**Kick-off: wing servo for model gliders and aeroplanes**

Our customer is a model-flying brand that sells online. Its buyers build thin-winged gliders and need a position servo that lies flat inside the wing and moves an aileron or flap. They centre it on the bench and turn the horn by hand before fitting it. A servo damaged that way, or by a tugged lead, comes straight back.

**Needs**
- Volume: 100,000 a year.
- Wing pocket: 11.5 mm thick, 48 mm across the output shaft and 50 mm along it. Everything except horn and lead must fit.
- Mass: 25 g at most, with lead.
- Output at 7.4 V: 0.45 N m at stall, 0.15 N m lasting, 460 deg/s unloaded.
- Horn pull on a 10 mm arm: 45 N at stall, 15 N lasting.
- Command: a pulse of 1 to 2 ms every 20 ms. The horn moves 40 degrees each way for 400 µs, with a dead band of 3 µs.
- Supply: 6.0 to 8.4 V from the receiver's battery.
- Surroundings: inside a closed, dry wing, -20 to +60 °C.
- Lead: at least 185 mm long. A 15 N pull on it must not reach the soldered joints.
- Turning the horn by hand to the end of its travel must not harm the position sensing.

**Must fit**
- The brand's horns: 21-tooth spline, 4.9 mm over the tips and 4.25 mm at the roots, at least 3 mm of it outside the case, M2 screw.
- Receivers with 0.64 mm square pins at 2.54 mm pitch, JR pattern.
- Wood screws of 2 to 2.5 mm, driven through the wing's thickness into the pocket's frame.
- The brand's name must be readable whichever broad face is up.

Our firm and its regular suppliers cover sheet-metal pressing, die casting, plastics and rubber moulding, machining, gear cutting down to module 0.3, sintering, heat treatment, plating, springs, printing and electronics assembly.

## Design

**What the wing asks**

The shaft lies in the plane of the wing, so the 11.5 mm pocket limits every wheel, bearing and motor. The worst case is stall: 0.45 N m on the shaft with 45 N across the horn. The lasting case is a third of that.

**Getting 0.45 N m out of 10 mm**

1. **Motor.** I choose a flat-sided brushed motor, 10 x 8 x 16 mm, parallel to the output. Its section is about 70 mm², against 50 mm² for a round 8 mm can in the same room. It gives 2.6 mN m per ampere. The controller limits the mean current to 0.95 A, so 2.47 mN m reaches the gears.

2. **Five spur meshes.** The ratios are 8:24, three times 8:26, and 10:26, or 267.8 to 1. At an assumed 70% efficiency, 2.47 mN m x 267.8 x 0.7 = 0.46 N m. Four meshes lose even if the case fills the pocket. Wheels of 9.9 mm would have 32 teeth at module 0.3 and, with the same pinions, give 205 to 1, or about 0.38 N m at 75% efficiency.

3. **Two pins.** Four compound gears climb in a zigzag on two fixed pins, which puts the motor 15.45 mm from the output. In one row the centres add up to 25.75 mm and the case to at least 37 mm. The 48 mm limit would then leave at most 5.5 mm a side for a lug, hardly more than a screw head. Pin B carries the last two meshes, so it is 1.4 mm thick and its section 1.85 times as stiff as that of pin A at 1.2 mm. Overlapping wheels stand 0.4 mm apart.

4. **Tooth materials.** The last mesh carries 0.45 N m / 3.9 mm = 115 N on a 3 mm face. Root stress is about 115 / (3 x 0.3 x 0.25) = 510 MPa, beyond brass or plastic. All wheels and pinions from the first compound pinion onward are case-hardened 16MnCr5. The motor pinion and first wheel see about 2 N and are brass.

**An output that passes its own gear train**

5. **Waisted output gear.** Wheels of 8.15 mm turn 5.5 mm from the output axis. A 2.6 mm waist clears them by 5.5 - 4.075 - 1.3 = 0.12 mm as drawn. Seats at the ends of their zones take 0.1 mm of that, so those zones must shrink. The wheel, both journals, waist and stop tab are one steel piece.

6. **Bearings.** Three 5 x 8 x 2 mm ball bearings carry the output: one at the sensor and two side by side at the horn, their middle 15.5 mm from the first. A single bearing at the horn would be overloaded at stall, with 156 N against about 120 N. The 5 mm bore lets the 4.9 mm spline pass, and the 8 mm ring leaves 1 mm of case on each side.

7. **Separate spline.** Its pitch is near module 0.22, too fine for our hobs. I cut the shaft from drawn brass spline rod and press it into the gear, where a 3.45 mm hexagon takes the torque.

8. **Stops before sensor.** The tab meets a wall in the deck at 90 degrees each way. The potentiometer has 220 degrees, so 20 are spare at each end. It reads the output directly through an acetal coupler. At 3.3 V / 220 = 15 mV a degree, the dead band of 0.3 degrees is 4.5 mV.

**A case in three storeys**

9. **Split across the shaft.** Two shells parted along the broad faces would cut every bearing seat and pin hole in half. Three storeys keep each seat whole: gear cover, middle case with deck, and bottom cover, all PA6-GF30. Lips guide the gear cover about 1 mm before the pins meet their brass bushes.

10. **Three slotted lugs.** They are 2 mm thick at mid-thickness, with 2.6 x 6.5 mm slots. The side slots run along the shaft and the bottom one across it, so the builder can line up the horn.

11. **Board and lead.** A 13 x 7.6 mm board lies beside the motor's end. Three sensor wires and two motor wires stay below the deck, and the sensor wires are looped so that the board lifts out. A TPU grommet, bonded to the lead, has an inner flange that takes a pull into the wall.

**Making**

- Case pieces: injection moulded with 0.55 degrees of draft. Side cores form the lugs' slots. Bearing, pin and motor seats are held in 0.1 mm zones.
- Wheels and pinions: turned and hobbed; the steel ones are then hardened. Each steel pinion's seat lies just under its tooth roots, so the hob runs out over it. Small pinion bores are broached before hardening.
- Output gear: turned, milled, broached, hobbed and hardened at the wheel; both journals ground.
- Shaft, bushes and motor pinion: turned brass.
- Coupler and grommet: moulded. Pads, labels and sticker: die-cut. Board: FR4, populated in panels.
- Bought: motor, potentiometer, bearings, ground pins, screws, plug and lead.

**Assembly and service**

1. Press the wheels on their pinions, the shaft and coupler into the output gear, and the pinion on the motor.
2. From below, press the lower bearing and then the potentiometer into the middle case, and drive its screw.
3. Press in the pins and glue in the motor. Its pinion passes through the hole for the motor's nose.
4. Solder the lead and five wires to the board; fit grommet and board.
5. Grease the pins, drop on gears 1 to 4, then lower the output gear 1.15 mm off its axis. Its lower journal needs 6.57 mm to pass the wheels and then has 6.65. Shift it across, push it home and grease the teeth.
6. Fit the gear cover with its two bearings and bushes, then the bottom cover with its foam pads, and drive four long screws.
7. Test centring, travel and current; apply the labels.

The same four screws open the case. The board lifts out from below, but the glued motor is not meant to be replaced.

**Check against the brief**

- Thickness: met, 10.2 of 11.5 mm over the labels.
- Across and along the shaft: met, 42.8 of 48 and 45.9 of 50 mm over lugs and spline.
- Mass: not shown; the 23 g with lead is an estimate, 8% under the limit of 25 g, so a full servo must be weighed.
- Stall torque: to be tested; 0.46 N m if the train reaches 70%. Flank pressure in the last mesh is then near 1,860 MPa, which hardened teeth stand only for short spells.
- Lasting torque: about 0.31 A and 0.6 W of heat in the motor; temperature to be tested.
- Speed: to be tested. At 7.4 V the motor's 24,700 rpm gives 550 deg/s before gear drag.
- Horn pull, 45 N: open until the two upper bearings' sharing is known. A single one, in a case 2 mm shorter, would see 45 x 18.2/14.5 + 123 x 11.7/14.5 = 156 N, against a static rating of about 120 N. The pair sees 45 x 20.2/15.5 + 123 x 11.7/15.5 = 151 N against about 240 N, and 50 N at the lasting 15 N. How evenly they share it is to be worked out from their clearances and tested; at stall neither may take more than 120/151 = 79%.
- Travel and dead band: the sensor's range and signal suit them; to be tested with the controller.
- Supply: current is limited from 6 V up; to be tested at 8.4 V.
- Lead: met, about 210 mm for 185. The 15 N pull is to be tested.
- Turning by hand: the stops act 20 degrees before the sensor's own end; their moulded wall is to be tested.
- Temperature: the grease suits it; the whole servo is to be tested.
- Horn, plug and screws: met, with 21 teeth of 4.9 over 4.25 mm standing 3.4 mm out, an M2 thread, a 2.54 mm JR plug and 2.6 mm slots.
- Brand's name: a label on each broad face; its print isn't in the model yet.
- Volume: the moulds and gear cutting suit 100,000 a year; capacity to be tested in a pilot run.

Weak spots:
- The train has an estimated 2 degrees of free play at the horn. The sensor keeps the mean position right, but the surface can rattle within that play. This stays open until the brand says how much its wings bear.
- Where moulded seats lie at opposite ends of their zones, a servo may run stiff: centres 0.1 mm closer take 0.08 mm of backlash, and the meshes have only 0.03 to 0.07. Tighter zones are needed before release; the final current test must catch the rest.
- The slots leave the case's flat turn to screw clamping alone, about 10 N at the bottom lug; their grip is to be tested in a wing frame.
- There are no seals.

design.py (build123d, millimetres) builds the pieces and their assembly, and ends with product, the parts list, where each made piece names the folder of its shop programs. Its other words: bodies: what moves as one, the first standing still; joins: how the copies of a body hold; joints: a tree, each at 0 in the pose drawn; stops: copies that meet at the end of a range; couples: gears, screws, belts and cables; cables: drawn only; order: each copy with the way it comes from, and how far; show: about six seconds of the product at work; stands: false if it is held, hung or bolted down; mounted: what a wall, door or bench holds; yearly: how many are made in a year; spec: the ratings, loads, sizes and flows of such a product; drives: what moves each axis; tools: tool points with their payload; tolerances: datums, sizes and fits that matter, by piece. Part 1 of 2:

FILE: design.py
"""Thin wing digital servo: one output axis, five spur meshes, potentiometer feedback."""

import math
from collections import namedtuple

from build123d import *

# The servo's own frame: x along the case, y through its thickness, z up the shaft from the bottom face.

# Case
LENGTH, THICK, HEIGHT = 30, 10, 36.5
BOTTOM_SEAM, GEAR_SEAM = 5.5, 23.5
MIDDLE_Z = (BOTTOM_SEAM + GEAR_SEAM) / 2
WALL, RIB = 1.0, 0.8
CORNER_R, TOP_R, SEAM_BREAK = 1.0, 0.4, 0.1
DRAFT = 0.55
BASE_STEP, BASE_STEP_H = 0.25, 0.6
GATE_SINK, GATE_SINK_DEPTH, GATE_D, GATE_X = 2.0, 0.5, 1.0, 0.4
ROOM_MORE = 0.18  # below the deck the walls are thinner by this, to clear the motor's flats
LIP_H, LIP_W, LIP_PLAY, SIDE_LIP_L, CORNER_LIP_L = 3.0, 3.8, 0.05, 5, 1.3  # they guide the cover before the pins meet their bushes
EDGE, LEAD_IN = 0.1, 0.3

# Lugs
LUG_T, LUG_ROOT_R, LUG_EDGE_R = 2.0, 0.8, 0.2
SIDE_LUG_REACH, SIDE_LUG_L, SIDE_LUG_DROP, SIDE_LUG_R = 21.4, 10.2, 0.2, 1.0
SIDE_LUG_Z = HEIGHT - SIDE_LUG_DROP - SIDE_LUG_L / 2
FOOT_LUG_W, FOOT_LUG_REACH, FOOT_LUG_R = 10, 6, 1.5
SLOT_L, SLOT_W, SLOT_X, SLOT_Z = 6.5, 2.6, 18.2, -3

# Case screws
SCREW_X, SCREW_Y = 13.6, 3.6
SCREW_HEAD_D, SCREW_HEAD_H, HEAD_POCKET_D, HEAD_POCKET_H = 2.5, 0.9, 2.7, 1.0
SCREW_D, SCREW_L, SCREW_PITCH = 1.4, 28, 0.45
SCREW_HOLE_D, SCREW_PILOT_D, PILOT_DEPTH, POST_D, LONG_POST_D = 1.6, 1.15, 6.3, 3.0, 3.3
SCREW_WAIST_D = 1.46  # in the middle case, where the two core pins meet
SCREWS = [(i * SCREW_X, j * SCREW_Y) for i in (-1, 1) for j in (-1, 1)]

# Teeth: count, profile shift, tip diameter and thinning of 20 degree involutes
MODULE, PRESSURE_ANGLE = 0.3, 20  # the fast meshes would take module 0.2, but 0.3 is the finest hob
Teeth = namedtuple("Teeth", "count shift tip backlash")
BACKLASH = 0.006  # off the pinions' teeth; the wheels give more, and the first one most, since little of its play reaches the horn
MOTOR_TEETH, FIRST_TEETH = Teeth(8, 0.5, 3.24, BACKLASH), Teeth(24, -0.5, 7.45, 0.06)
PINION_TEETH, WHEEL_TEETH = Teeth(8, 0.65, 3.28, BACKLASH), Teeth(26, -0.5, 8.15, 0.02)
LAST_TEETH, OUTPUT_TEETH = Teeth(10, 0.5, 3.85, BACKLASH), Teeth(26, -0.15, 8.3, 0.04)

# Gear pins: place, diameter, foot and length. Pin B bears the last two meshes, so it is the thicker
OUTPUT_X = 8.6
LAST_CENTRES, PIN_CENTRES, MOTOR_CENTRES = 5.5, 5.15, 4.8
Pin = namedtuple("Pin", "x d z length")
PIN_B = Pin(OUTPUT_X - LAST_CENTRES, 1.4, 18.4, 15)
PIN_A = Pin(PIN_B.x - PIN_CENTRES, 1.2, 19, 11)
PINS, MOTOR_X = (PIN_A, PIN_B), PIN_A.x - MOTOR_CENTRES
PIN_CHAMFER, BORE_PLAY, BUSH_PLAY = 0.25, 0.03, 0.005
PIN_ROOM, PIN_BITE = 0.02, 0.03  # the moulded holes are wider than the pins, and grip them with four flats

# Compound gears: the pin, the pinion's lower and upper end, the wheel's face width, the seat between them
OUTPUT_WHEEL_Z, OUTPUT_FACE = 28.2, 3.0
FACES, SEAT_D, LAST_SEAT_D = (0.8, 1.0, 1.0, 2.0), 2.0, 2.5
WHEEL_GAP, GEAR_FLOAT = 0.4, 0.05  # wheels that overlap stay 0.2 apart with all the float of both pins taken up
SEAT_PROUD, SEAT_PRESS, SEAT_CHAMFER = 0.1, 0.03, 0.15
SEAT_BAND, CENTRE_ZONE = 0.017, 0.1  # how far a hardened seat may be over size, and the zone that holds a moulded seat's axis
GEAR_ZS = [OUTPUT_WHEEL_Z - SEAT_PROUD - sum(face + WHEEL_GAP for face in FACES[k:]) for k in range(4)]
Gear = namedtuple("Gear", "pin z top face seat wheel pinion")
FIRST = Gear(PIN_A, GEAR_ZS[0], GEAR_ZS[2] - GEAR_FLOAT, FACES[0], SEAT_D, FIRST_TEETH, PINION_TEETH)
SECOND = Gear(PIN_B, GEAR_ZS[1], GEAR_ZS[3] - GEAR_FLOAT, FACES[1], SEAT_D, WHEEL_TEETH, PINION_TEETH)
THIRD = Gear(PIN_A, GEAR_ZS[2], OUTPUT_WHEEL_Z - WHEEL_GAP / 2, FACES[2], SEAT_D, WHEEL_TEETH, PINION_TEETH)
FOURTH = Gear(PIN_B, GEAR_ZS[3], OUTPUT_WHEEL_Z + OUTPUT_FACE + SEAT_PROUD, FACES[3], LAST_SEAT_D, WHEEL_TEETH, LAST_TEETH)
GEARS = (FIRST, SECOND, THIRD, FOURTH)
BUSH_D, BUSH_L, BUSH_FLANGE_D, BUSH_FLANGE_H, BUSH_PRESS = 2.1, 2.1, 2.7, 0.3, 0.02  # the shank is knurled
BUSH_ZS = [gear.top + GEAR_FLOAT for gear in (THIRD, FOURTH)]
PIN_BOSS_D, THRUST_BOSS_D, WHEEL_RELIEF_D, OUTPUT_RELIEF_D = 3.8, 2.3, 8.6, 8.8
WELL_Z, STEP_Z = [gear.z + SEAT_PROUD - WHEEL_GAP for gear in (FIRST, SECOND)]  # the first two wheels run sunk in the deck
WELL_D, WELL_END_X = 7.9, -12

# Output gear and its three MR85 bearings; the upper two stand side by side, since one alone can't bear the horn's pull at stall
BEARING_BORE, BEARING_D, BEARING_W = 5, 8, 2  # MR85, open
INNER_RING_D, OUTER_RING_BORE, BEARING_SEAT_D, JOURNAL_D = 5.9, 7.1, 7.96, 4.99
UPPER_BEARING_Z, LOWER_BEARING_Z, RING_RELIEF_D, RING_RELIEF_H = 31.5, 17, 6.8, 0.2
BEARING_ZS = (LOWER_BEARING_Z, UPPER_BEARING_Z, UPPER_BEARING_Z + BEARING_W)
SPLINE_TEETH, SPLINE_D, SPLINE_ROOT_D, SPLINE_LAND = 21, 4.9, 4.25, 0.14
SPLINE_OUT, SPLINE_CHAMFER, SPLINE_HOLE_D = 3.4, 0.35, 5.3
SPLINE_Z, SPLINE_TOP = HEIGHT - 0.7, HEIGHT + SPLINE_OUT
HORN_THREAD_D, HORN_SINK_D = 2, 2.3  # M2 horn screw
HORN_THREAD_L, HORN_DRILL_D, HORN_DRILL_L, HORN_R = 3.5, 1.6, 4.2, 10
SHANK_D, SHANK_L, SHANK_PRESS, SHANK_ROUND_L, SOCKET_DEPTH = 4.0, 6.2, 0.01, 4.0, 6.8  # the spline's seat in the gear
HEX_AF, HEX_PRESS, HEX_DRILL_D, HEX_DEPTH = 3.4, 0.05, 3.3, SHANK_L + EDGE  # the shank's end, which takes the torque
COLLAR_D, WAIST_D, END_PLAY = 5.7, 2.6, 0.1
JOURNAL_Z, JOURNAL_TOP, JOURNAL_HOLE_D = LOWER_BEARING_Z - LEAD_IN, LOWER_BEARING_Z + BEARING_W + LEAD_IN, 5.2
STOP_TAB_R, STOP_POCKET_R, STOP_FLOOR_Z = 3.5, 3.8, 20
STOP_TAB_Z, COLLAR_TOP = STOP_FLOOR_Z + END_PLAY, UPPER_BEARING_Z - END_PLAY
SIDESTEP, SIDESTEP_LIFT = 1.15, 3.5  # on its way in, the lower journal passes the wheels on pin B this far off its axis, down to this height
TRAVEL = 90  # each way to the hard stops; the controller moves 40 of it for 400 us of pulse

# Coupler and potentiometer
COUPLER_D, COUPLER_L, COUPLER_PRESS, COUPLER_DEPTH = 3.5, 1.8, 0.04, 1.9
KEY_W, KEY_H, KEY_REACH = 1.5, 1.0, 2.3
SOCKET_PLAY, CRUSH_D, CRUSH_PITCH, CRUSH_BITE, FUNNEL_H = 0.06, 0.5, 0.9, 0.04, 0.45
POT_D, POT_Z, POT_TOP, POT_FACE_Z = 8.0, 12, LOWER_BEARING_Z - 0.05, JOURNAL_Z - 0.4
POT_SHAFT_D, POT_FLAT, POT_SHAFT_TOP = 2.0, 0.5, JOURNAL_Z + COUPLER_L - 2 * END_PLAY  # a D shaft, its flat this far off the axis
POT_TAB_W, POT_TAB_REACH, POT_TAB_H, POT_EAR_W, POT_EAR_T, POT_EAR_HOLE = 3.4, 5.1, 2.5, 4.6, 1.0, 1.9
POT_TAG_R, POT_TAG_PITCH, POT_TAG_L = 2.6, 1.3, 1.2
POT_SCREW_D, POT_SCREW_L, POT_SCREW_HEAD_D, POT_PILOT_D, POT_BOSS_D = 1.7, 5, 4.6, 1.4, 3.4
POT_BOSS_Z, POT_SCREW_R = POT_Z + POT_EAR_T, LAST_CENTRES  # the screw stands under pin B

# Motor: a flat-sided 1016 can
MOTOR_D, MOTOR_FLATS, MOTOR_L, MOTOR_Z = 10, 8, 16, 18.4
MOTOR_NOSE_D, MOTOR_NOSE_H, MOTOR_SHAFT_D, MOTOR_SHAFT_L, MOTOR_PLAY, NOSE_PLAY = 4, 1.0, 1, 4.5, 0.05, 0.02
MOTOR_TAG_R, MOTOR_TAG_W, MOTOR_TAG_T, MOTOR_TAG_L = 3.7, 0.9, 0.2, 1.0
MOTOR_PINION_L, MOTOR_PRESS, MOTOR_KNURL_D, CRADLE_Z, MOTOR_OHMS = 2.0, 0.01, 1.08, 11, 6.0

# Board, beside the motor's end; its pads are given from its own middle
BOARD_L, BOARD_W, BOARD_T, BOARD_R, BOARD_X, BOARD_Z = 13, 7.6, 0.8, 0.6, 5.4, MOTOR_Z - MOTOR_L
SEAT_X, CORNER_POST_X, SEAT_Y = -0.6, 11.6, 3.1  # the posts that it lies on
BOARD_KEY_X, BOARD_KEY_W, BOARD_KEY_PLAY, BOARD_KEY_PROUD = PIN_B.x, 0.9, 0.1, 0.6
MOTOR_PADS, WIRE_HOLE = [(-5.45, j * 1.4) for j in (1, -1)], 0.6
LEAD_PADS, LEAD_PAD_HOLE = [(3.9, 0.9 - k * 1.7) for k in (-1, 0, 1)], 0.8  # ground, supply, signal
POT_PADS = [(4.0 + k * 1.4, -2.7) for k in (-1, 0, 1)]  # 3.3 V, wiper, ground, in the order of the potentiometer's tags
PAD_L, PAD_W, PAD_T = 5, 4, 2.0  # foam, squeezed to 1.4 under the motor and the board

# Labels and sticker
LABEL_L, LABEL_H, LABEL_R, FILM_T = 28, 17.8, 0.8, 0.1
STICKER_D, STICKER_Z = 9, 12.2

# Lead and plug: JR pattern, 2.54 pitch, for 0.64 square pins
CORE_D, LEAD_Z = 1.1, 7.9
GROMMET_W, GROMMET_H, GROMMET_OUT, GROMMET_R = 3.7, 5.4, 0.6, 0.8
GROMMET_IN, NECK_W, NECK_H, NECK_SQUEEZE, GROMMET_FLARE = 2.0, 2.7, 4.8, 0.15, 0.3
WIRE_D, POT_LOOP_X, POT_LOOP_R, POT_LOOP_Z, LEAD_STAGGER = 0.5, 5.2, 2.4, 8.8, 0.7
PLUG_L, PLUG_W, PLUG_T, PLUG_PITCH, PLUG_BEVEL = 14.5, 7.7, 2.6, 2.54, 0.6
PLUG_GRIP_L, PLUG_GRIP_W, PLUG_GRIP_T = 5, 8.1, 3.0
PLUG_CELL, PLUG_MOUTH, PLUG_NOSE = 1.9, 1.0, 0.8
LATCH_W, LATCH_END, WINDOW_END = 1.2, 8.4, 11
CONTACT_BOX, CONTACT_SHEET, CONTACT_X, CRIMP_L = 1.7, 0.2, 8.5, 6
PLUG_AT, PLUG_HEADING, PLUG_LEAN = (24.1, 42.6, 4.35), -80, 19
# The lead as it lies: x, y, z of the middle core, and how far the flat has turned up from level
LEAD_WAY = [(23, 25, 4.5, 5), (29, 23, 3.5, 30), (36, 23.5, 3, 45), (44, 26.5, 3, 55), (51.5, 31.5, 4, 65), (57.5, 38.5, 6, 75),
            (60.5, 46.5, 9.5, 85), (60, 54, 12.5, 85), (56, 60.5, 15, 85), (49.5, 64, 16, 85), (41.5, 66, 16, 90), (33.5, 65.5, 15.5, 95),
            (26, 60.5, 14.5, 100), (20, 52, 13, 105), (18.5, 45.5, 12, 105), (21, 39.5, 11.5, 100), (28, 36, 11, 95), (35.5, 34, 10.5, 95),
            (42.5, 35.5, 10.5, 95), (47, 40.5, 11, 95), (50, 48, 11.5, 90), (49.5, 53, 11.5, 90), (46, 56.5, 11, 90), (40.5, 57.5, 9.5, 90),
            (33.5, 56, 7.5, 95), (27.5, 52.5, 6, 105), (24.5, 48, 5, 110)]

UP = (Align.CENTER, Align.CENTER, Align.MIN)
DOWN = (Align.CENTER, Align.CENTER, Align.MAX)


def level(z):
    return Plane.XY.offset(z)


def case_outline(inset=0.0):
    """The case's section; its ends are crowned by the draft of the side cores."""
    x, y = LENGTH / 2 - inset, THICK / 2 - inset
    lean = y * math.tan(math.radians(DRAFT))
    with BuildSketch() as outline:
        Polygon((x, 0), (x - lean, y), (lean - x, y), (-x, 0), (lean - x, -y), (x - lean, -y), align=None)
        fillet([v for v in outline.vertices() if abs(v.Y) > WALL], CORNER_R - inset)
    return outline.sketch


def room_outline(more=0.0, post_d=POST_D):
    """The room inside the walls, less the four screw posts."""
    with BuildSketch() as outline:
        Rectangle(LENGTH - 2 * (WALL - more), THICK - 2 * (WALL - more))
        with Locations(*SCREWS):
            Circle(post_d / 2, mode=Mode.SUBTRACT)
    return outline.sketch


def flatted(d, flats):
    with BuildSketch() as outline:
        Circle(d / 2)
        Rectangle(d, flats, mode=Mode.INTERSECT)
    return outline.sketch


def d_shaped(d, flat):
    """A circle with one flat, on +x."""
    with BuildSketch() as outline:
        Circle(d / 2)
        with Locations((flat, 0)):
            Rectangle(d, d, align=(Align.MIN, Align.CENTER), mode=Mode.SUBTRACT)
    return outline.sketch


def arch(width, height):
    """A section of the grommet, standing on the bottom seam."""
    with BuildSketch() as outline:
        with Locations((0, BOTTOM_SEAM)):
            Rectangle(width, height, align=(Align.CENTER, Align.MIN))
        fillet(outline.vertices().group_by(Axis.Y)[-1], GROMMET_R)
    return outline.sketch


def board_posts(outer_y):
    """Four corner posts and two seats, from the board's edge out to the wall."""
    with BuildSketch() as outline:
        with Locations(*[(x, j * (SEAT_Y + outer_y) / 2) for x in (-CORNER_POST_X, SEAT_X, CORNER_POST_X) for j in (-1, 1)]):
            Rectangle(RIB, outer_y - SEAT_Y)
    return outline.sketch


def board_keys(outer_y, play=0.0):
    """Two round-nosed ribs, or with play the board's notches for them."""
    with BuildSketch() as outline:
        with Locations(*[(BOARD_KEY_X, j * (SEAT_Y + WALL)) for j in (-1, 1)]):
            SlotOverall(2 * WALL + play, BOARD_KEY_W + play, rotation=90)
        Rectangle(LENGTH, 2 * outer_y, mode=Mode.INTERSECT)
    return outline.sketch


def polar(r, angle):
    return r * math.cos(angle), r * math.sin(angle)


def spline_corners():
    """The horn spline's serrations, with a land on each tip and in each root."""
    pitch, land = 2 * math.pi / SPLINE_TEETH, SPLINE_LAND / SPLINE_D
    return [polar(d / 2, (k + half) * pitch + side * land) for k in range(SPLINE_TEETH) for half, d in ((0, SPLINE_D), (0.5, SPLINE_ROOT_D)) for side in (-1, 1)]


def toothed(teeth):
    """An involute gear's outline, with a tooth on +x."""
    pressure = math.radians(PRESSURE_ANGLE)
    base, root, tip = MODULE * teeth.count * math.cos(pressure) / 2, MODULE * (teeth.count / 2 - 1.25 + teeth.shift), teeth.tip / 2
    thickness = MODULE * (math.pi / 2 + 2 * teeth.shift * math.tan(pressure)) - teeth.backlash
    pitch, start = 2 * math.pi / teeth.count, max(base, root)

    def half_angle(r):
        roll = math.acos(min(base / r, 1))
        return thickness / (MODULE * teeth.count) + math.tan(pressure) - pressure - math.tan(roll) + roll

    radii = [start + (tip - start) * (k / 4) ** 1.5 for k in range(5)]
    with BuildSketch() as outline:
        with BuildLine():
            for k in range(teeth.count):
                middle = k * pitch
                for side in (-1, 1):
                    Spline(*[polar(r, middle + side * half_angle(r)) for r in radii])
                    if root < start:
                        Line(*[polar(r, middle + side * half_angle(start)) for r in (root, start)])
                ThreePointArc(*[polar(tip, middle + side * half_angle(tip)) for side in (-1, 0, 1)])
                ThreePointArc(*[polar(root, middle + a) for a in (half_angle(start), pitch / 2, pitch - half_angle(start))])
        make_face()
    return outline.sketch


def make_gear_cover():
    roof, housing_z = HEIGHT - WALL, BUSH_ZS[1] + BUSH_FLANGE_H
    with BuildPart() as cover:
        with BuildSketch(level(GEAR_SEAM)):
            add(case_outline())
        extrude(amount=HEIGHT - GEAR_SEAM)
        fillet(cover.edges().group_by(Axis.Z)[-1], TOP_R)
        chamfer(cover.edges().group_by(Axis.Z)[0], SEAM_BREAK)
        # Two slotted lugs, blended into the ends
        with BuildSketch(Plane.XZ):
            with Locations((0, SIDE_LUG_Z)):
                RectangleRounded(2 * SIDE_LUG_REACH, SIDE_LUG_L, SIDE_LUG_R)
            with Locations((-SLOT_X, SIDE_LUG_Z), (SLOT_X, SIDE_LUG_Z)):
                SlotOverall(SLOT_L, SLOT_W, rotation=90, mode=Mode.SUBTRACT)
        extrude(amount=LUG_T / 2, both=True)
        rims = [e for e in cover.edges().filter_by(Plane.XZ) if abs(abs(e.center().Y) - LUG_T / 2) < 0.01]
        fillet([e for e in rims if abs(abs(e.center().X) - SLOT_X) < SLOT_W and abs(e.center().Z - SIDE_LUG_Z) < SLOT_L / 2 + EDGE], LUG_EDGE_R)
        with BuildSketch(level(SIDE_LUG_Z - SIDE_LUG_L / 2)) as blend:
            add(case_outline())
            Rectangle(LENGTH + 2 * (LUG_ROOT_R + EDGE), LUG_T)
            fillet([v for v in blend.vertices() if abs(v.Y) < LUG_T and abs(v.X) < LENGTH / 2], LUG_ROOT_R)
        extrude(amount=SIDE_LUG_L - TOP_R + SIDE_LUG_DROP)
        # Gear chamber
        with BuildSketch(level(GEAR_SEAM)):
            add(room_outline())
        extrude(amount=roof - GEAR_SEAM, taper=DRAFT, mode=Mode.SUBTRACT)
        # Housing of the two upper bearings and pin B, boss and rib for pin A, pad under the gate
        with BuildSketch(level(roof)):
            with Locations((OUTPUT_X, 0)):
                Circle(BEARING_D / 2 + RIB)
                Rectangle(LENGTH / 2 - OUTPUT_X - WALL / 2, THICK - WALL, align=(Align.MIN, Align.CENTER))
            with Locations((PIN_B.x, 0)):
                Circle(PIN_BOSS_D / 2)
                Rectangle(RIB, THICK - WALL)
        extrude(amount=housing_z - roof)
        with BuildSketch(level(BUSH_ZS[0] + BUSH_FLANGE_H)):
            with Locations((PIN_A.x, 0)):
                Circle(PIN_BOSS_D / 2)
                Rectangle(RIB, THICK - WALL)
        extrude(amount=roof - BUSH_ZS[0] - BUSH_FLANGE_H, taper=-DRAFT)
        with Locations((GATE_X, 0, roof)):
            Box(PIN_BOSS_D, GATE_SINK + RIB, GATE_SINK_DEPTH, align=DOWN)
        # Reliefs for the wheels
        for x, d, top in ((PIN_A.x, WHEEL_RELIEF_D, FOURTH.z + SEAT_PROUD), (PIN_B.x, WHEEL_RELIEF_D, OUTPUT_WHEEL_Z), (OUTPUT_X, OUTPUT_RELIEF_D, housing_z)):
            with BuildSketch(level(GEAR_SEAM)):
                with Locations((x, 0)):
                    Circle(d / 2)
            extrude(amount=top - GEAR_SEAM, taper=DRAFT, mode=Mode.SUBTRACT)
        # Bearing seat, the spline's hole and its relief
        with Locations((OUTPUT_X, 0, housing_z)):
            Cylinder(BEARING_SEAT_D / 2, roof - housing_z, align=UP, mode=Mode.SUBTRACT)
            Cone(BEARING_SEAT_D / 2 + EDGE, BEARING_SEAT_D / 2, LEAD_IN, align=UP, mode=Mode.SUBTRACT)
            Cylinder(RING_RELIEF_D / 2, roof - housing_z + RING_RELIEF_H, align=UP, mode=Mode.SUBTRACT)
            Cylinder(SPLINE_HOLE_D / 2, HEIGHT - housing_z, align=UP, mode=Mode.SUBTRACT)
        # Seats of the pin bushes; their floors keep the pins from rising
        for pin, z in zip(PINS, BUSH_ZS):
            with Locations((pin.x, 0, z + BUSH_FLANGE_H)):
                Cylinder(BUSH_D / 2, BUSH_L - BUSH_FLANGE_H + EDGE, align=UP, mode=Mode.SUBTRACT)
                Cone(BUSH_D / 2 + EDGE / 2, BUSH_D / 2, LEAD_IN, align=UP, mode=Mode.SUBTRACT)
                Cylinder(pin.d / 2 + EDGE, pin.z + pin.length + END_PLAY - z - BUSH_FLANGE_H, align=UP, mode=Mode.SUBTRACT)
                Cylinder(pin.d / 2 - 2 * EDGE, roof - z - BUSH_FLANGE_H, align=UP, mode=Mode.SUBTRACT)
        # Pilot holes of the case screws
        with Locations(*[(x, y, GEAR_SEAM) for x, y in SCREWS]):
            Cylinder(SCREW_PILOT_D / 2, PILOT_DEPTH, align=UP, mode=Mode.SUBTRACT)
            Cone(SCREW_HOLE_D / 2, SCREW_PILOT_D / 2, SCREW_PITCH, align=UP, mode=Mode.SUBTRACT)
        # Sunk gate
        with Locations((GATE_X, 0, HEIGHT - GATE_SINK_DEPTH)):
            Box(GATE_SINK, GATE_SINK, GATE_SINK_DEPTH, align=UP, mode=Mode.SUBTRACT)
            Cylinder(GATE_D / 2, GATE_SINK_DEPTH, align=UP)
    return cover.part


def make_middle_case():
    roof, motor_roof, seat_top, seat_z = STEP_Z - WALL, WELL_Z - WALL, LOWER_BEARING_Z + BEARING_W, LOWER_BEARING_Z - 2
    inner_x, inner_y, slope = LENGTH / 2 - WALL, THICK / 2 - WALL, math.tan(math.radians(DRAFT))
    with BuildPart() as case:
        with BuildSketch(level(BOTTOM_SEAM)):
            add(case_outline())
        extrude(amount=GEAR_SEAM - BOTTOM_SEAM)
        chamfer(case.edges().group_by(Axis.Z)[0] + case.edges().group_by(Axis.Z)[-1], SEAM_BREAK)
        # Room for motor and potentiometer
        with BuildSketch(level(BOTTOM_SEAM)):
            add(room_outline(ROOM_MORE, LONG_POST_D))
        extrude(amount=roof - BOTTOM_SEAM, taper=DRAFT, mode=Mode.SUBTRACT)
        # Floor of the well, the motor's seat and the foot of pin A
        with Locations((-inner_x - WALL / 2, 0, motor_roof)):
            Box(PIN_B.x + inner_x + WALL / 2, THICK - WALL, roof - motor_roof, align=(Align.MIN, Align.CENTER, Align.MIN))
        with BuildSketch(level(MOTOR_Z)):
            with Locations((MOTOR_X, 0)):
                Circle(MOTOR_NOSE_D / 2 + WALL)
            with Locations((PIN_A.x, 0)):
                Circle(PIN_BOSS_D / 2)
        extrude(amount=motor_roof - MOTOR_Z, taper=-DRAFT)
        # Cradle: a partition and a rib take the can between them
        with BuildSketch(level(motor_roof)):
            with Locations((MOTOR_X + MOTOR_D / 2 + MOTOR_PLAY, 0)):
                Rectangle(WALL, THICK - WALL, align=(Align.MIN, Align.CENTER))
            with Locations((MOTOR_X - MOTOR_D / 2 - MOTOR_PLAY, 0)):
                Rectangle(inner_x + MOTOR_X - MOTOR_D / 2 + WALL / 2, WALL, align=(Align.MAX, Align.CENTER))
        extrude(amount=motor_roof - CRADLE_Z, dir=(0, 0, -1), taper=DRAFT)
        # Ribs that run on past the rim: they locate the bottom cover, and seat and key the board
        with BuildSketch(level(BOTTOM_SEAM)):
            add(board_posts(inner_y + WALL / 2))
            add(board_keys(inner_y + WALL / 2))
        extrude(amount=roof - BOTTOM_SEAM, taper=-DRAFT)
        for ribs, end, chamfered in ((board_posts, BOARD_Z + BOARD_T, EDGE), (board_keys, BOARD_Z - BOARD_KEY_PROUD, 2 * EDGE)):
            with BuildSketch(level(BOTTOM_SEAM)):
                add(ribs(inner_y + ROOM_MORE - LIP_PLAY))
            extrude(amount=BOTTOM_SEAM - end, dir=(0, 0, -1), taper=DRAFT)
            chamfer(case.edges().group_by(Axis.Z)[0], chamfered)
        # Housing of the lower bearing and the potentiometer, and the boss of its screw and of pin B
        with BuildSketch(level(POT_BOSS_Z)):
            with Locations((OUTPUT_X, 0)):
                Circle(BEARING_D / 2 + RIB)
                Rectangle(LENGTH / 2 - OUTPUT_X - WALL / 2, THICK - WALL, align=(Align.MIN, Align.CENTER))
            with Locations((PIN_B.x, 0)):
                Circle(POT_BOSS_D / 2)
                Rectangle(RIB, THICK - WALL)
            Rectangle(LENGTH - WALL, THICK - WALL, mode=Mode.INTERSECT)
        extrude(amount=roof - POT_BOSS_Z, taper=-DRAFT)
        with Locations((OUTPUT_X - POT_SCREW_R, 0, POT_BOSS_Z)):
            Cylinder(POT_PILOT_D / 2, POT_SCREW_L - POT_EAR_T + SCREW_PITCH, align=UP, mode=Mode.SUBTRACT)
            Cone(POT_SCREW_D / 2 + EDGE / 2, POT_PILOT_D / 2, LEAD_IN, align=UP, mode=Mode.SUBTRACT)
        # One bore for both, tapered at its mouth, and the slot that keys the potentiometer's tab
        with Locations((OUTPUT_X, 0, BOTTOM_SEAM)):
            Cone(BEARING_SEAT_D / 2 + (seat_z - BOTTOM_SEAM) * slope, BEARING_SEAT_D / 2, seat_z - BOTTOM_SEAM, align=UP, mode=Mode.SUBTRACT)
        with Locations((OUTPUT_X, 0, seat_z)):
            Cylinder(BEARING_SEAT_D / 2, seat_top - seat_z, align=UP, mode=Mode.SUBTRACT)
            Cylinder(RING_RELIEF_D / 2, seat_top + RING_RELIEF_H - seat_z, align=UP, mode=Mode.SUBTRACT)
        with BuildSketch(level(POT_BOSS_Z)):
            with Locations((OUTPUT_X, 0)):
                Rectangle(POT_TAB_REACH + 2 * EDGE, POT_TAB_W, align=(Align.MIN, Align.CENTER))
        extrude(amount=POT_TAB_H - POT_EAR_T + 2 * EDGE, taper=DRAFT, mode=Mode.SUBTRACT)
        # Wells of the motor pinion and the first two wheels, with their thrust bosses
        with BuildSketch(level(WELL_Z)):
            with Locations((PIN_A.x, 0)):
                Circle(WELL_D / 2)
                Rectangle(PIN_A.x - WELL_END_X, 2 * (inner_y - RIB - LIP_PLAY), align=(Align.MAX, Align.CENTER))
        extrude(amount=GEAR_SEAM - WELL_Z, mode=Mode.SUBTRACT)
        with Locations((PIN_B.x, 0, STEP_Z)):
            Cylinder(WHEEL_RELIEF_D / 2, GEAR_SEAM - STEP_Z, align=UP, mode=Mode.SUBTRACT)
        for gear, z in ((FIRST, WELL_Z), (SECOND, STEP_Z)):
            with Locations((gear.pin.x, 0, z)):
                Cylinder(THRUST_BOSS_D / 2, gear.z - GEAR_FLOAT - z, align=UP)
            with BuildSketch(level(gear.pin.z)):
                with Locations((gear.pin.x, 0)):
                    Circle((gear.pin.d + PIN_ROOM) / 2)
                    Rectangle(gear.pin.d - 2 * PIN_BITE, gear.pin.d - 2 * PIN_BITE, mode=Mode.INTERSECT)
            extrude(amount=gear.z - gear.pin.z, mode=Mode.SUBTRACT)
            with Locations((gear.pin.x, 0, gear.z - GEAR_FLOAT)):
                Cone(gear.pin.d / 2 - EDGE, gear.pin.d / 2 + EDGE, 2 * LEAD_IN, align=DOWN, mode=Mode.SUBTRACT)
        # Pocket of the stop tab: its straight wall is both stops, and its floor takes a push on the spline
        with BuildSketch(level(STOP_FLOOR_Z)):
            with Locations((OUTPUT_X, 0)):
                add(d_shaped(2 * STOP_POCKET_R, WAIST_D / 2), rotation=180)
        extrude(amount=GEAR_SEAM - STOP_FLOOR_Z, mode=Mode.SUBTRACT)
        # Lips that locate the gear cover
        with BuildSketch(level(GEAR_SEAM)):
            with Locations((LIP_PLAY - inner_x, 0)):
                Rectangle(RIB, LIP_W, align=(Align.MIN, Align.CENTER))
            for x, length in ((MOTOR_X, SIDE_LIP_L), (SCREW_X - POST_D / 2 - LIP_PLAY, CORNER_LIP_L)):
                with Locations((x - length / 2, 0)), GridLocations(0, 2 * (inner_y - LIP_PLAY) - RIB, 1, 2):
                    Rectangle(length, RIB)
        extrude(amount=LIP_H, taper=DRAFT)
        chamfer(case.edges().group_by(Axis.Z)[-1], 2 * EDGE)
        # Holes: motor nose, lower journal, screws
        with Locations((MOTOR_X, 0, MOTOR_Z)):
            Cylinder((MOTOR_NOSE_D + NOSE_PLAY) / 2, WELL_Z - MOTOR_Z, align=UP, mode=Mode.SUBTRACT)
            Cone(MOTOR_NOSE_D / 2 + LEAD_IN, MOTOR_NOSE_D / 2, LEAD_IN, align=UP, mode=Mode.SUBTRACT)
        with Locations((OUTPUT_X, 0, seat_top)):
            Cone(JOURNAL_HOLE_D / 2, JOURNAL_HOLE_D / 2 + (GEAR_SEAM - seat_top) * slope, GEAR_SEAM - seat_top, align=UP, mode=Mode.SUBTRACT)
        with BuildSketch(level(MIDDLE_Z)):
            with Locations(*SCREWS):
                Circle(SCREW_WAIST_D / 2)
        extrude(amount=GEAR_SEAM - MIDDLE_Z, both=True, taper=-DRAFT, mode=Mode.SUBTRACT)
        # Notch that squeezes the grommet's neck, with a lead-in
        with BuildSketch(Plane.YZ.offset(LENGTH / 2)) as notch:
            with Locations((0, BOTTOM_SEAM)):
                Trapezoid(NECK_W - NECK_SQUEEZE, NECK_H, 90 - DRAFT, align=(Align.CENTER, Align.MIN))
                fillet(notch.vertices().group_by(Axis.Y)[-1], GROMMET_R)
                Trapezoid(NECK_W - NECK_SQUEEZE + 2 * LEAD_IN, 2 * LEAD_IN, 60, align=(Align.CENTER, Align.MIN))
        extrude(amount=-WALL, mode=Mode.SUBTRACT)
    return case.part


def make_bottom_cover():
    inner_x, inner_y = LENGTH / 2 - WALL + ROOM_MORE, THICK / 2 - WALL + ROOM_MORE
    with BuildPart() as cover:
        with BuildSketch(level(BOTTOM_SEAM)):
            RectangleRounded(LENGTH, THICK, CORNER_R)
        extrude(amount=BOTTOM_SEAM - BASE_STEP_H, dir=(0, 0, -1), taper=DRAFT)
        chamfer(cover.edges().group_by(Axis.Z)[-1], SEAM_BREAK)
        with BuildSketch():
            RectangleRounded(LENGTH - 2 * BASE_STEP, THICK - 2 * BASE_STEP, CORNER_R - BASE_STEP)
        extrude(amount=BASE_STEP_H)
        fillet(cover.edges().group_by(Axis.Z)[0], BASE_STEP)
        # Slotted lug, blended into the bottom
        with BuildSketch():
            Rectangle(FOOT_LUG_W, LUG_T)
        extrude(amount=FOOT_LUG_REACH, dir=(0, 0, -1), taper=DRAFT)
        fillet(cover.edges().group_by(Axis.Z)[0].sort_by(SortBy.LENGTH)[:2], FOOT_LUG_R)
        fillet([e for e in cover.edges().filter_by(Axis.X) if abs(e.center().Z) < 0.01 and abs(e.center().Y) < LUG_T], LUG_ROOT_R)
        with BuildSketch(Plane.XZ):
            with Locations((0, SLOT_Z)):
                SlotOverall(SLOT_L, SLOT_W)
        extrude(amount=LUG_T, both=True, mode=Mode.SUBTRACT)
        # Room for the board and the motor's end, with a lead-in along both sides
        with BuildSketch(level(BOTTOM_SEAM)):
            add(room_outline(ROOM_MORE))
        extrude(amount=BOTTOM_SEAM - WALL, dir=(0, 0, -1), taper=DRAFT, mode=Mode.SUBTRACT)
        with BuildSketch(Plane.YZ):
            with Locations((0, BOTTOM_SEAM)):
                Trapezoid(2 * (inner_y + LEAD_IN), 2 * LEAD_IN, 60, rotation=180, align=(Align.CENTER, Align.MIN))
        extrude(amount=SCREW_X - POST_D / 2 - EDGE / 2, both=True, mode=Mode.SUBTRACT)
        with Locations(*[(x, y, WALL) for x, y in SCREWS]):
            Cylinder(HEAD_POCKET_D / 2 + RIB, RIB, align=UP)
        with BuildSketch(level(BOTTOM_SEAM)):
            RectangleRounded(LENGTH, THICK, CORNER_R)
        extrude(amount=BOTTOM_SEAM + FOOT_LUG_REACH, dir=(0, 0, -1), taper=DRAFT, mode=Mode.INTERSECT)
        # Pads that stiffen the end walls; one carries the grommet
        with BuildSketch(level(BOTTOM_SEAM)):
            with GridLocations(2 * inner_x - WALL / 2, 0, 2, 1):
                Rectangle(1.5 * WALL, GROMMET_W)
        extrude(amount=BOTTOM_SEAM - WALL, dir=(0, 0, -1), taper=-DRAFT)
        # Open pockets for the screw heads
        with BuildSketch():
            with Locations(*SCREWS):
                Circle(HEAD_POCKET_D / 2)
            for x, y in SCREWS:
                with Locations((x + math.copysign(HEAD_POCKET_D / 2, x), y), (x, y + math.copysign(HEAD_POCKET_D / 2, y))):
                    Rectangle(HEAD_POCKET_D, HEAD_POCKET_D)
        extrude(amount=HEAD_POCKET_H, mode=Mode.SUBTRACT)
        with Locations(*[(x, y, 0) for x, y in SCREWS]):
            Cylinder(SCREW_HOLE_D / 2, BOTTOM_SEAM, align=UP, mode=Mode.SUBTRACT)
    return cover.part


def make_output_shaft():
    # Cut from drawn spline rod and pressed into the output gear, since no hob is fine enough for the spline
    tip = SPLINE_D / 2
    with BuildPart() as shaft:
        with BuildSketch(level(SPLINE_Z)):
            Polygon(*spline_corners(), align=None)
        extrude(amount=SPLINE_TOP - SPLINE_Z)
        with BuildSketch(Plane.XZ):
            Polygon((tip - SPLINE_CHAMFER, SPLINE_TOP), (tip + SPLINE_CHAMFER, SPLINE_TOP - 2 * SPLINE_CHAMFER), (tip + SPLINE_CHAMFER, SPLINE_TOP), align=None)
        revolve(axis=Axis.Z, mode=Mode.SUBTRACT)
        # Shank, nearly as thick as the spline's root: round in the journal, and a hexagon where the wheel surrounds it
        with Locations((0, 0, SPLINE_Z)):
            Cylinder((SHANK_D + SHANK_PRESS) / 2, SHANK_L, align=DOWN)
        chamfer(shaft.edges().group_by(Axis.Z)[0], SPLINE_CHAMFER)
        with BuildSketch(level(SPLINE_Z - SHANK_L)):
            Circle(tip)
            RegularPolygon((HEX_AF + HEX_PRESS) / 2, 6, major_radius=False, mode=Mode.SUBTRACT)
        extrude(amount=SHANK_L - SHANK_ROUND_L, mode=Mode.SUBTRACT)
        # Tapped hole for the horn screw
        with Locations((0, 0, SPLINE_TOP)):
            CounterSinkHole(HORN_THREAD_D / 2, HORN_SINK_D / 2, HORN_THREAD_L, 90)
            Hole(HORN_DRILL_D / 2, HORN_DRILL_L)
    return shaft.part


def make_output_gear():
    # The last wheel, case-hardened, in one piece with both ground journals, the stop tab and the waist that clears the wheels on pin B
    with BuildPart() as gear:
        with Locations((0, 0, JOURNAL_Z)):
            Cylinder(JOURNAL_D / 2, STOP_TAB_Z - JOURNAL_Z, align=UP)
        chamfer(gear.edges().group_by(Axis.Z)[0], LEAD_IN)
        with Locations((0, 0, STOP_TAB_Z)):
            Cylinder(STOP_TAB_R, OUTPUT_WHEEL_Z - STOP_TAB_Z, align=UP)
        with BuildSketch(level(JOURNAL_TOP)):
            Circle(STOP_POCKET_R)
            Circle(WAIST_D / 2, mode=Mode.SUBTRACT)
            Rectangle(STOP_POCKET_R, WAIST_D, align=(Align.MIN, Align.CENTER), mode=Mode.SUBTRACT)
        extrude(amount=OUTPUT_WHEEL_Z - JOURNAL_TOP, mode=Mode.SUBTRACT)
        with BuildSketch(level(OUTPUT_WHEEL_Z)):
            add(toothed(OUTPUT_TEETH))
        extrude(amount=OUTPUT_FACE)
        with Locations((0, 0, OUTPUT_WHEEL_Z + OUTPUT_FACE)):
            Cylinder(COLLAR_D / 2, COLLAR_TOP - OUTPUT_WHEEL_Z - OUTPUT_FACE, align=UP)
            Cylinder(JOURNAL_D / 2, SPLINE_Z - OUTPUT_WHEEL_Z - OUTPUT_FACE, align=UP)
        chamfer(gear.edges().group_by(Axis.Z)[-1], SEAT_CHAMFER)
        # Socket of the spline: round in the journal, a hexagon in the wheel, and room for the broach's chips below
        with Locations((0, 0, SPLINE_Z)):
            CounterSinkHole(SHANK_D / 2, SHANK_D / 2 + SEAT_CHAMFER, SPLINE_Z - OUTPUT_WHEEL_Z - OUTPUT_FACE, 90)
            Hole(HEX_DRILL_D / 2, SOCKET_DEPTH)
        with BuildSketch(level(SPLINE_Z)):
            RegularPolygon(HEX_AF / 2, 6, major_radius=False)
        extrude(amount=-HEX_DEPTH, mode=Mode.SUBTRACT)
        # Socket of the coupler, and the notch for its key
        with Locations((0, 0, JOURNAL_Z)):
            Cylinder(COUPLER_D / 2, COUPLER_DEPTH, align=UP, mode=Mode.SUBTRACT)
            Cone(COUPLER_D / 2 + SEAT_CHAMFER, COUPLER_D / 2, SEAT_CHAMFER, align=UP, mode=Mode.SUBTRACT)
            Box(JOURNAL_D, KEY_W, KEY_H + END_PLAY, align=(Align.MIN, Align.CENTER, Align.MIN), mode=Mode.SUBTRACT)
    return gear.part


def wheel(gear):
    with BuildPart() as part:
        extrude(toothed(gear.wheel), gear.face)
        with Locations((0, 0, gear.face)):
            CounterSinkHole(gear.seat / 2, gear.seat / 2 + SEAT_CHAMFER, counter_sink_angle=90)
    return part.part


def pinion(gear):
    # Case-hardened, with the wheel's seat ground. The bore is too small to grind, so it is sized by a broach before hardening
    # Its play leaves room for the bore to close under the pressed-on wheel
    shoulder = SEAT_PROUD + gear.face
    with BuildPart() as part:
        Cylinder((gear.seat + SEAT_PRESS) / 2, shoulder, align=UP)
        chamfer(part.edges().group_by(Axis.Z)[0], EDGE)
        with BuildSketch(level(shoulder)):
            add(toothed(gear.pinion))
        extrude(amount=gear.top - gear.z - shoulder)
        Hole((gear.pin.d + BORE_PLAY) / 2)
    return part.part


def bush(pin):
    with BuildPart() as part:
        Cylinder(BUSH_FLANGE_D / 2, BUSH_FLANGE_H, align=UP)
        Cylinder((BUSH_D + BUSH_PRESS) / 2, BUSH_L, align=UP)
        chamfer(part.edges().group_by(Axis.Z)[-1], EDGE)
        with Locations(Rot(180, 0, 0)):
            CounterSinkHole((pin.d + BUSH_PLAY) / 2, pin.d / 2 + LEAD_IN, counter_sink_angle=90)
    return part.part


def dowel(pin):
    with BuildPart() as part:
        Cylinder(pin.d / 2, pin.length, align=UP)
        chamfer(part.edges().filter_by(GeomType.CIRCLE), PIN_CHAMFER)
    return part.part


def make_first_wheel():
    return wheel(FIRST)


def make_middle_wheel():
    """The second and third gears share this wheel."""
    return wheel(SECOND)


def make_fourth_wheel():
    return wheel(FOURTH)


def make_first_pinion():
    return pinion(FIRST)


def make_second_pinion():
    return pinion(SECOND)


def make_third_pinion():
    return pinion(THIRD)


def make_fourth_pinion():
    return pinion(FOURTH)


def make_motor_pinion():
    with BuildPart() as part:
        extrude(toothed(MOTOR_TEETH), MOTOR_PINION_L)
        Hole(MOTOR_SHAFT_D / 2)
    return part.part


def make_pin_bush():
    return bush(PIN_A)


def make_main_bush():
    return bush(PIN_B)


def make_coupler():
    """Sits inside the lower journal and bears only the wiper's drag. With one key outside and one flat inside, it fits one way only."""
    with BuildPart() as coupler:
        Cylinder((COUPLER_D + COUPLER_PRESS) / 2, COUPLER_L, align=UP)
        Box(KEY_REACH, KEY_W + COUPLER_PRESS, KEY_H, align=(Align.MIN, Align.CENTER, Align.MIN))
        chamfer(coupler.edges().group_by(Axis.Z)[-1], 2 * EDGE)
        chamfer(coupler.edges().filter_by(Axis.X).group_by(Axis.Z)[-1], 2 * EDGE)
        # Two crush ribs press the shaft's flat, and a funnel leads it over them
        with BuildSketch():
            add(d_shaped(POT_SHAFT_D, POT_FLAT + SOCKET_PLAY))
            with Locations((POT_FLAT - CRUSH_BITE + CRUSH_D / 2, 0)), GridLocations(0, CRUSH_PITCH, 1, 2):
                Circle(CRUSH_D / 2, mode=Mode.SUBTRACT)
        extrude(amount=COUPLER_L, mode=Mode.SUBTRACT)
        with BuildSketch():
            add(d_shaped(POT_SHAFT_D + 2 * LEAD_IN, POT_FLAT + LEAD_IN))
        extrude(amount=FUNNEL_H, taper=40, mode=Mode.SUBTRACT)
    return coupler.part


def make_grommet():
    """Threaded on the lead and bonded to it. Its inner flange passes a pull on the lead into the case's wall."""
    outside, inside = LENGTH / 2, LENGTH / 2 - WALL + ROOM_MORE - LIP_PLAY
    with BuildPart() as grommet:
        with BuildSketch(Plane.YZ.offset(outside)):
            add(arch(GROMMET_W, GROMMET_H))
        extrude(amount=GROMMET_OUT)
        fillet(grommet.edges().group_by(Axis.X)[-1], GROMMET_FLARE)
        # Neck and inner flange
        with BuildSketch(Plane.YZ.offset(inside)):
            add(arch(NECK_W, NECK_H))
        extrude(amount=outside - inside)
        with BuildSketch(Plane.YZ.offset(inside)):
            add(arch(GROMMET_W, GROMMET_H))
        extrude(amount=outside - GROMMET_IN - inside)
        # The lead's way, flared where it flexes
        with BuildSketch(Plane.YZ):
            with Locations((0, LEAD_Z)):
                SlotOverall(3 * CORE_D, CORE_D, rotation=90)
        extrude(amount=outside + GROMMET_OUT, mode=Mode.SUBTRACT)
        fillet(grommet.faces().sort_by(Axis.X)[-1].inner_wires()[0].edges(), GROMMET_FLARE)
    return grommet.part


def make_board():
    with BuildPart() as board:
        with BuildSketch():
            RectangleRounded(BOARD_L, BOARD_W, BOARD_R)
            with Locations((-BOARD_X, 0)):
                add(board_keys(THICK, BOARD_KEY_PLAY), mode=Mode.SUBTRACT)
            for pads, d in ((MOTOR_PADS + POT_PADS, WIRE_HOLE), (LEAD_PADS, LEAD_PAD_HOLE)):
                with Locations(*pads):
                    Circle(d / 2, mode=Mode.SUBTRACT)
        extrude(amount=BOARD_T)
    return board.part


def make_motor_pad():
    with BuildPart() as pad:
        with BuildSketch():
            RectangleRounded(PAD_L, PAD_W, LABEL_R)
        extrude(amount=PAD_T)
    return pad.part


def make_label():
    with BuildPart() as label:
        with BuildSketch():
            RectangleRounded(LABEL_L, LABEL_H, LABEL_R)
        extrude(amount=FILM_T)
    return label.part


def make_sticker():
    with BuildPart() as sticker:
        Cylinder(STICKER_D / 2, FILM_T, align=UP)
    return sticker.part


def make_gear_pin():
    return dowel(PIN_A)


def make_main_pin():
    return dowel(PIN_B)

def cross_screw(d, length, washer_d=0):
    """A pan head with a number 0 cross recess; the shank points to -z."""
    head_d, head_h = SCREW_HEAD_D * d / SCREW_D, SCREW_HEAD_H * d / SCREW_D
    with BuildPart() as screw:
        Cylinder(head_d / 2, head_h, align=UP)
        fillet(screw.edges().group_by(Axis.Z)[-1], head_h / 2)
        if washer_d:
            Cylinder(washer_d / 2, head_h / 3, align=UP)
        Cylinder(d / 2, length, align=DOWN)
        chamfer(screw.edges().group_by(Axis.Z)[0], d / 5)
        for plane in (Plane.XZ, Plane.YZ):
            with BuildSketch(plane):
                with Locations((0, head_h)):
                    Trapezoid(0.6 * head_d, 0.75 * head_h, 55, rotation=180, align=(Align.CENTER, Align.MIN))
            extrude(amount=d / 8, both=True, mode=Mode.SUBTRACT)
    return screw.part


def make_case_screw():
    return cross_screw(SCREW_D, SCREW_L)


def make_pot_screw():
    return cross_screw(POT_SCREW_D, POT_SCREW_L, POT_SCREW_HEAD_D)


def make_bearing_inner():
    with BuildPart() as ring:
        Cylinder(INNER_RING_D / 2, BEARING_W, align=UP)
        Hole(BEARING_BORE / 2)
        chamfer(ring.edges().filter_by(GeomType.CIRCLE).group_by(SortBy.RADIUS)[0], EDGE)
    return ring.part


def make_bearing_outer():
    with BuildPart() as ring:
        Cylinder(BEARING_D / 2, BEARING_W, align=UP)
        chamfer(ring.edges().filter_by(GeomType.CIRCLE), EDGE)
        Hole(OUTER_RING_BORE / 2)
        with Locations((0, 0, BEARING_W / 2)):
            Cylinder(OUTER_RING_BORE / 2, 0.6 * BEARING_W)  # balls and cage
        Hole(INNER_RING_D / 2 + 0.02)
    return ring.part


def make_motor_can():
    with BuildPart() as can:
        extrude(flatted(MOTOR_D, MOTOR_FLATS), -MOTOR_L)
        fillet(can.edges().group_by(Axis.Z)[0] + can.edges().group_by(Axis.Z)[-1], 0.4)
        Cylinder(MOTOR_NOSE_D / 2, MOTOR_NOSE_H, align=UP)
        with Locations((0, 0, -MOTOR_L)), GridLocations(2 * MOTOR_TAG_R, 0, 2, 1):
            Box(MOTOR_TAG_T, MOTOR_TAG_W, MOTOR_TAG_L, align=DOWN)
        with Locations((0, 0, MOTOR_NOSE_H)):
            Hole(MOTOR_SHAFT_D / 2 + 0.005, MOTOR_L)
    return can.part


def make_motor_rotor():
    with BuildPart() as shaft:
        with Locations((0, 0, MOTOR_SHAFT_L)):
            Cylinder(MOTOR_SHAFT_D / 2, MOTOR_SHAFT_L + MOTOR_L - MOTOR_NOSE_H - MOTOR_PLAY, align=DOWN)
            Cylinder((MOTOR_SHAFT_D + MOTOR_PRESS) / 2, MOTOR_PINION_L, align=DOWN)
        chamfer(shaft.edges().group_by(Axis.Z)[-1], EDGE)
        # Ridges of the straight knurl under the pinion
        with BuildSketch(level(MOTOR_SHAFT_L - MOTOR_PINION_L)):
            with PolarLocations(MOTOR_KNURL_D / 2 - EDGE, 6):
                RegularPolygon(EDGE, 4)
        extrude(amount=MOTOR_PINION_L - LEAD_IN)
    return shaft.part


def make_pot_body():
    """A round body, pressed into the lower bearing's bore and keyed by its tab; the screw clamps its ear flat on the boss."""
    with BuildPart() as body:
        with Locations((0, 0, POT_Z)):
            Cylinder(POT_D / 2, POT_TOP - POT_Z, align=UP)
            chamfer(body.edges().group_by(Axis.Z)[-1], LEAD_IN)
            Box(POT_TAB_REACH, POT_TAB_W, POT_TAB_H, align=(Align.MIN, Align.CENTER, Align.MIN))
        chamfer(body.edges().filter_by(Axis.X).group_by(Axis.Z)[-1], LEAD_IN)
        with BuildSketch(level(POT_Z)):
            SlotCenterPoint((-POT_SCREW_R / 2, 0), (0, 0), POT_EAR_W)
            with Locations((-POT_SCREW_R, 0)):
                Circle(POT_EAR_HOLE / 2, mode=Mode.SUBTRACT)
        extrude(amount=POT_EAR_T)
        with Locations((POT_TAG_R, 0, POT_Z)), GridLocations(0, POT_TAG_PITCH, 1, 3):
            Box(MOTOR_TAG_T, MOTOR_TAG_W, POT_TAG_L, align=DOWN)
        with Locations((0, 0, POT_FACE_Z)):
            Cylinder(RING_RELIEF_D / 2, POT_TOP - POT_FACE_Z, align=UP, mode=Mode.SUBTRACT)
            Hole(POT_SHAFT_D / 2 + 0.02, POT_FACE_Z - POT_Z - WALL)
    return body.part


def make_pot_shaft():
    with BuildPart() as shaft:
        with Locations((0, 0, POT_Z + WALL + END_PLAY)):
            Cylinder(POT_SHAFT_D / 2, POT_FACE_Z - POT_Z - WALL - END_PLAY, align=UP)
        with BuildSketch(level(POT_FACE_Z)):
            add(d_shaped(POT_SHAFT_D, POT_FLAT))
        extrude(amount=POT_SHAFT_TOP - POT_FACE_Z)
        chamfer(shaft.edges().group_by(Axis.Z)[-1], 2 * EDGE)
    return shaft.part


def make_plug_housing():
    """Along x from the lead's end; the latches are on +z."""
    back = (Align.MIN, Align.CENTER, Align.CENTER)
    with BuildPart() as plug:
        Box(PLUG_L, PLUG_W, PLUG_T, align=back)
        chamfer(plug.edges().filter_by(Axis.X).group_by(Axis.Z)[0], PLUG_BEVEL)
        chamfer(plug.edges().group_by(Axis.X)[-1], 0.2)
        Box(PLUG_GRIP_L, PLUG_GRIP_W, PLUG_GRIP_T, align=back)
        with GridLocations(0, PLUG_PITCH, 1, 3):
            Box(PLUG_L - PLUG_NOSE, PLUG_CELL - 0.1, PLUG_CELL - 0.1, align=back, mode=Mode.SUBTRACT)
        with BuildSketch(Plane.YZ.offset(PLUG_L)):
            with GridLocations(PLUG_PITCH, 0, 3, 1):
                Rectangle(PLUG_CELL - 0.3, PLUG_CELL - 0.3)
        extrude(amount=PLUG_NOSE, dir=(-1, 0, 0), taper=math.degrees(math.atan((PLUG_CELL - 0.3 - PLUG_MOUTH) / 2 / PLUG_NOSE)), mode=Mode.SUBTRACT)
        with BuildSketch():
            with Locations((PLUG_GRIP_L + 0.4, 0)), GridLocations(0, PLUG_PITCH, 1, 3):
                Rectangle(WINDOW_END - PLUG_GRIP_L - 0.4, PLUG_CELL, align=back[:2])
                Rectangle(LATCH_END - PLUG_GRIP_L - 0.4, LATCH_W, align=back[:2], mode=Mode.SUBTRACT)
        extrude(amount=PLUG_T, mode=Mode.SUBTRACT)
        with Locations((LATCH_END, 0, PLUG_CELL / 2)), GridLocations(0, PLUG_PITCH, 1, 3):
            Box(0.6, LATCH_W, 0.4, align=(Align.MAX, Align.CENTER, Align.MAX))
    return plug.part


def make_plug_contact():
    back = (Align.MIN, Align.CENTER, Align.CENTER)
    with BuildPart() as contact:
        with Locations((CONTACT_X, 0, 0)):
            Box(PLUG_L - PLUG_NOSE - CONTACT_X - END_PLAY, CONTACT_BOX, CONTACT_BOX, align=back)
            fillet(contact.edges().filter_by(Axis.X), CONTACT_SHEET)
            Box(PLUG_L, CONTACT_BOX - 2 * CONTACT_SHEET, CONTACT_BOX - 2 * CONTACT_SHEET, align=back, mode=Mode.SUBTRACT)
        with Locations((CONTACT_X + 1, 0, CONTACT_BOX / 2)):
            Box(CONTACT_SHEET, CONTACT_BOX, 3 * CONTACT_SHEET, mode=Mode.SUBTRACT)
        with Locations((CONTACT_X - CRIMP_L, 0, (CONTACT_SHEET - CONTACT_BOX) / 2)):
            Box(CRIMP_L, CORE_D - 0.2, CONTACT_SHEET, align=back)
        with BuildSketch(Plane.YZ.offset(CONTACT_X - CRIMP_L)):
            Circle(CORE_D / 2 + CONTACT_SHEET)
            Circle(CORE_D / 2, mode=Mode.SUBTRACT)
        extrude(amount=CRIMP_L / 2)
    return contact.part


SERVO = Location((0, HEIGHT - BEARING_W, THICK / 2 + FILM_T), (90, 0, 0))  # the lead's way and the plug's place suit this height
SHAFT = [0, -1, 0]
PLUG = Location(PLUG_AT) * Rot(0, 0, PLUG_HEADING) * Rot(90 + PLUG_LEAN, 0, 0)
ON_OUTPUT = SERVO * Pos(OUTPUT_X, 0, 0)


def spot(x, y, z, frame=SERVO):
    return list((frame * Pos(x, y, z)).position)


def way(x, y, z, frame=SERVO):
    return list(((frame * Pos(x, y, z)).position - frame.position).normalized())


def wheel_place(gear):
    return SERVO * Pos(gear.pin.x, 0, gear.z + SEAT_PROUD)


def pinion_place(gear):
    """Turned by half a tooth, so that a gap faces the next wheel."""
    return SERVO * Pos(gear.pin.x, 0, gear.z) * Rot(0, 0, 180 / gear.pinion.count)


def lead_core(k, finish):
    """One core of the lead from its pad to its contact: k is -1 for ground, 0 for supply and 1 for signal."""
    (x, y), z = LEAD_PADS[k + 1], LEAD_Z + k * CORE_D
    bend = Edge.make_tangent_arc((LENGTH / 2 - GROMMET_IN - (k + 1) * LEAD_STAGGER, 0, z), (-1, 0, 0), (BOARD_X + x, y, BOARD_Z + BOARD_T))
    points = [*[["case", spot(*bend @ t), way(*-(bend % t))] for t in (1, 0.5, 0)], ["case", spot(LENGTH / 2 + WALL, 0, z), way(1, 0, 0)]]
    middle = [Vector(spot(LENGTH / 2, 0, LEAD_Z)), *[Vector(row[:3]) for row in LEAD_WAY], Vector(PLUG_AT)]
    for before, here, after, row in zip(middle, middle[1:], middle[2:], LEAD_WAY):
        along = ((after - here).normalized() + (here - before).normalized()).normalized()
        across = along.cross(Vector(0, 0, 1)).normalized().rotate(Axis((0, 0, 0), along), -row[3])
        points.append(["case", list(here + across * k * CORE_D), list(along)])
    points += [["case", spot(reach, k * PLUG_PITCH, 0, PLUG), way(1, 0, 0, PLUG)] for reach in (0, CONTACT_X - CRIMP_L / 2)]
    return {"d": CORE_D, "finish": finish, "through": points}


def pot_wire(k, finish):
    """One wire from its tag to its pad, by a loop that lets the board be lifted out."""
    (x, y), r = POT_PADS[k + 1], POT_LOOP_R - k * (WIRE_D + EDGE)
    return {"d": WIRE_D, "finish": finish, "through": [
        ["case", spot(OUTPUT_X + POT_TAG_R, -k * POT_TAG_PITCH, POT_Z - POT_TAG_L), way(-1, 0, -0.2)],
        *[["case", spot(POT_LOOP_X - r * math.sin(a), r * math.cos(a), POT_LOOP_Z - a / 3), way(-math.cos(a), -math.sin(a), -0.2)] for a in (0, math.pi / 2, math.pi)],
        ["case", spot(BOARD_X + x, y, BOARD_Z + BOARD_T), way(0, 0, -1)]]}


def motor_wire(k, finish):
    """One wire from its tag, along the floor and up into its pad: k is 0 for the near tag and 1 for the far one, whose wire passes the foam."""
    (x, y), z = MOTOR_PADS[k], BOARD_Z - MOTOR_TAG_L
    bow = [["case", spot(MOTOR_X + j * PAD_L / 4, -PAD_W / 2 - WIRE_D, z), way(1, 0, 0)] for j in (-1, 1)]
    return {"d": WIRE_D, "finish": finish, "through": [
        ["case", spot(MOTOR_X + (1 - 2 * k) * MOTOR_TAG_R, -k * MOTOR_TAG_W / 2, z), way(1 - k, -k, 0)], *bow * k,
        ["case", spot(BOARD_X + x, y, BOARD_Z), way(1, 0.5, 1)]]}
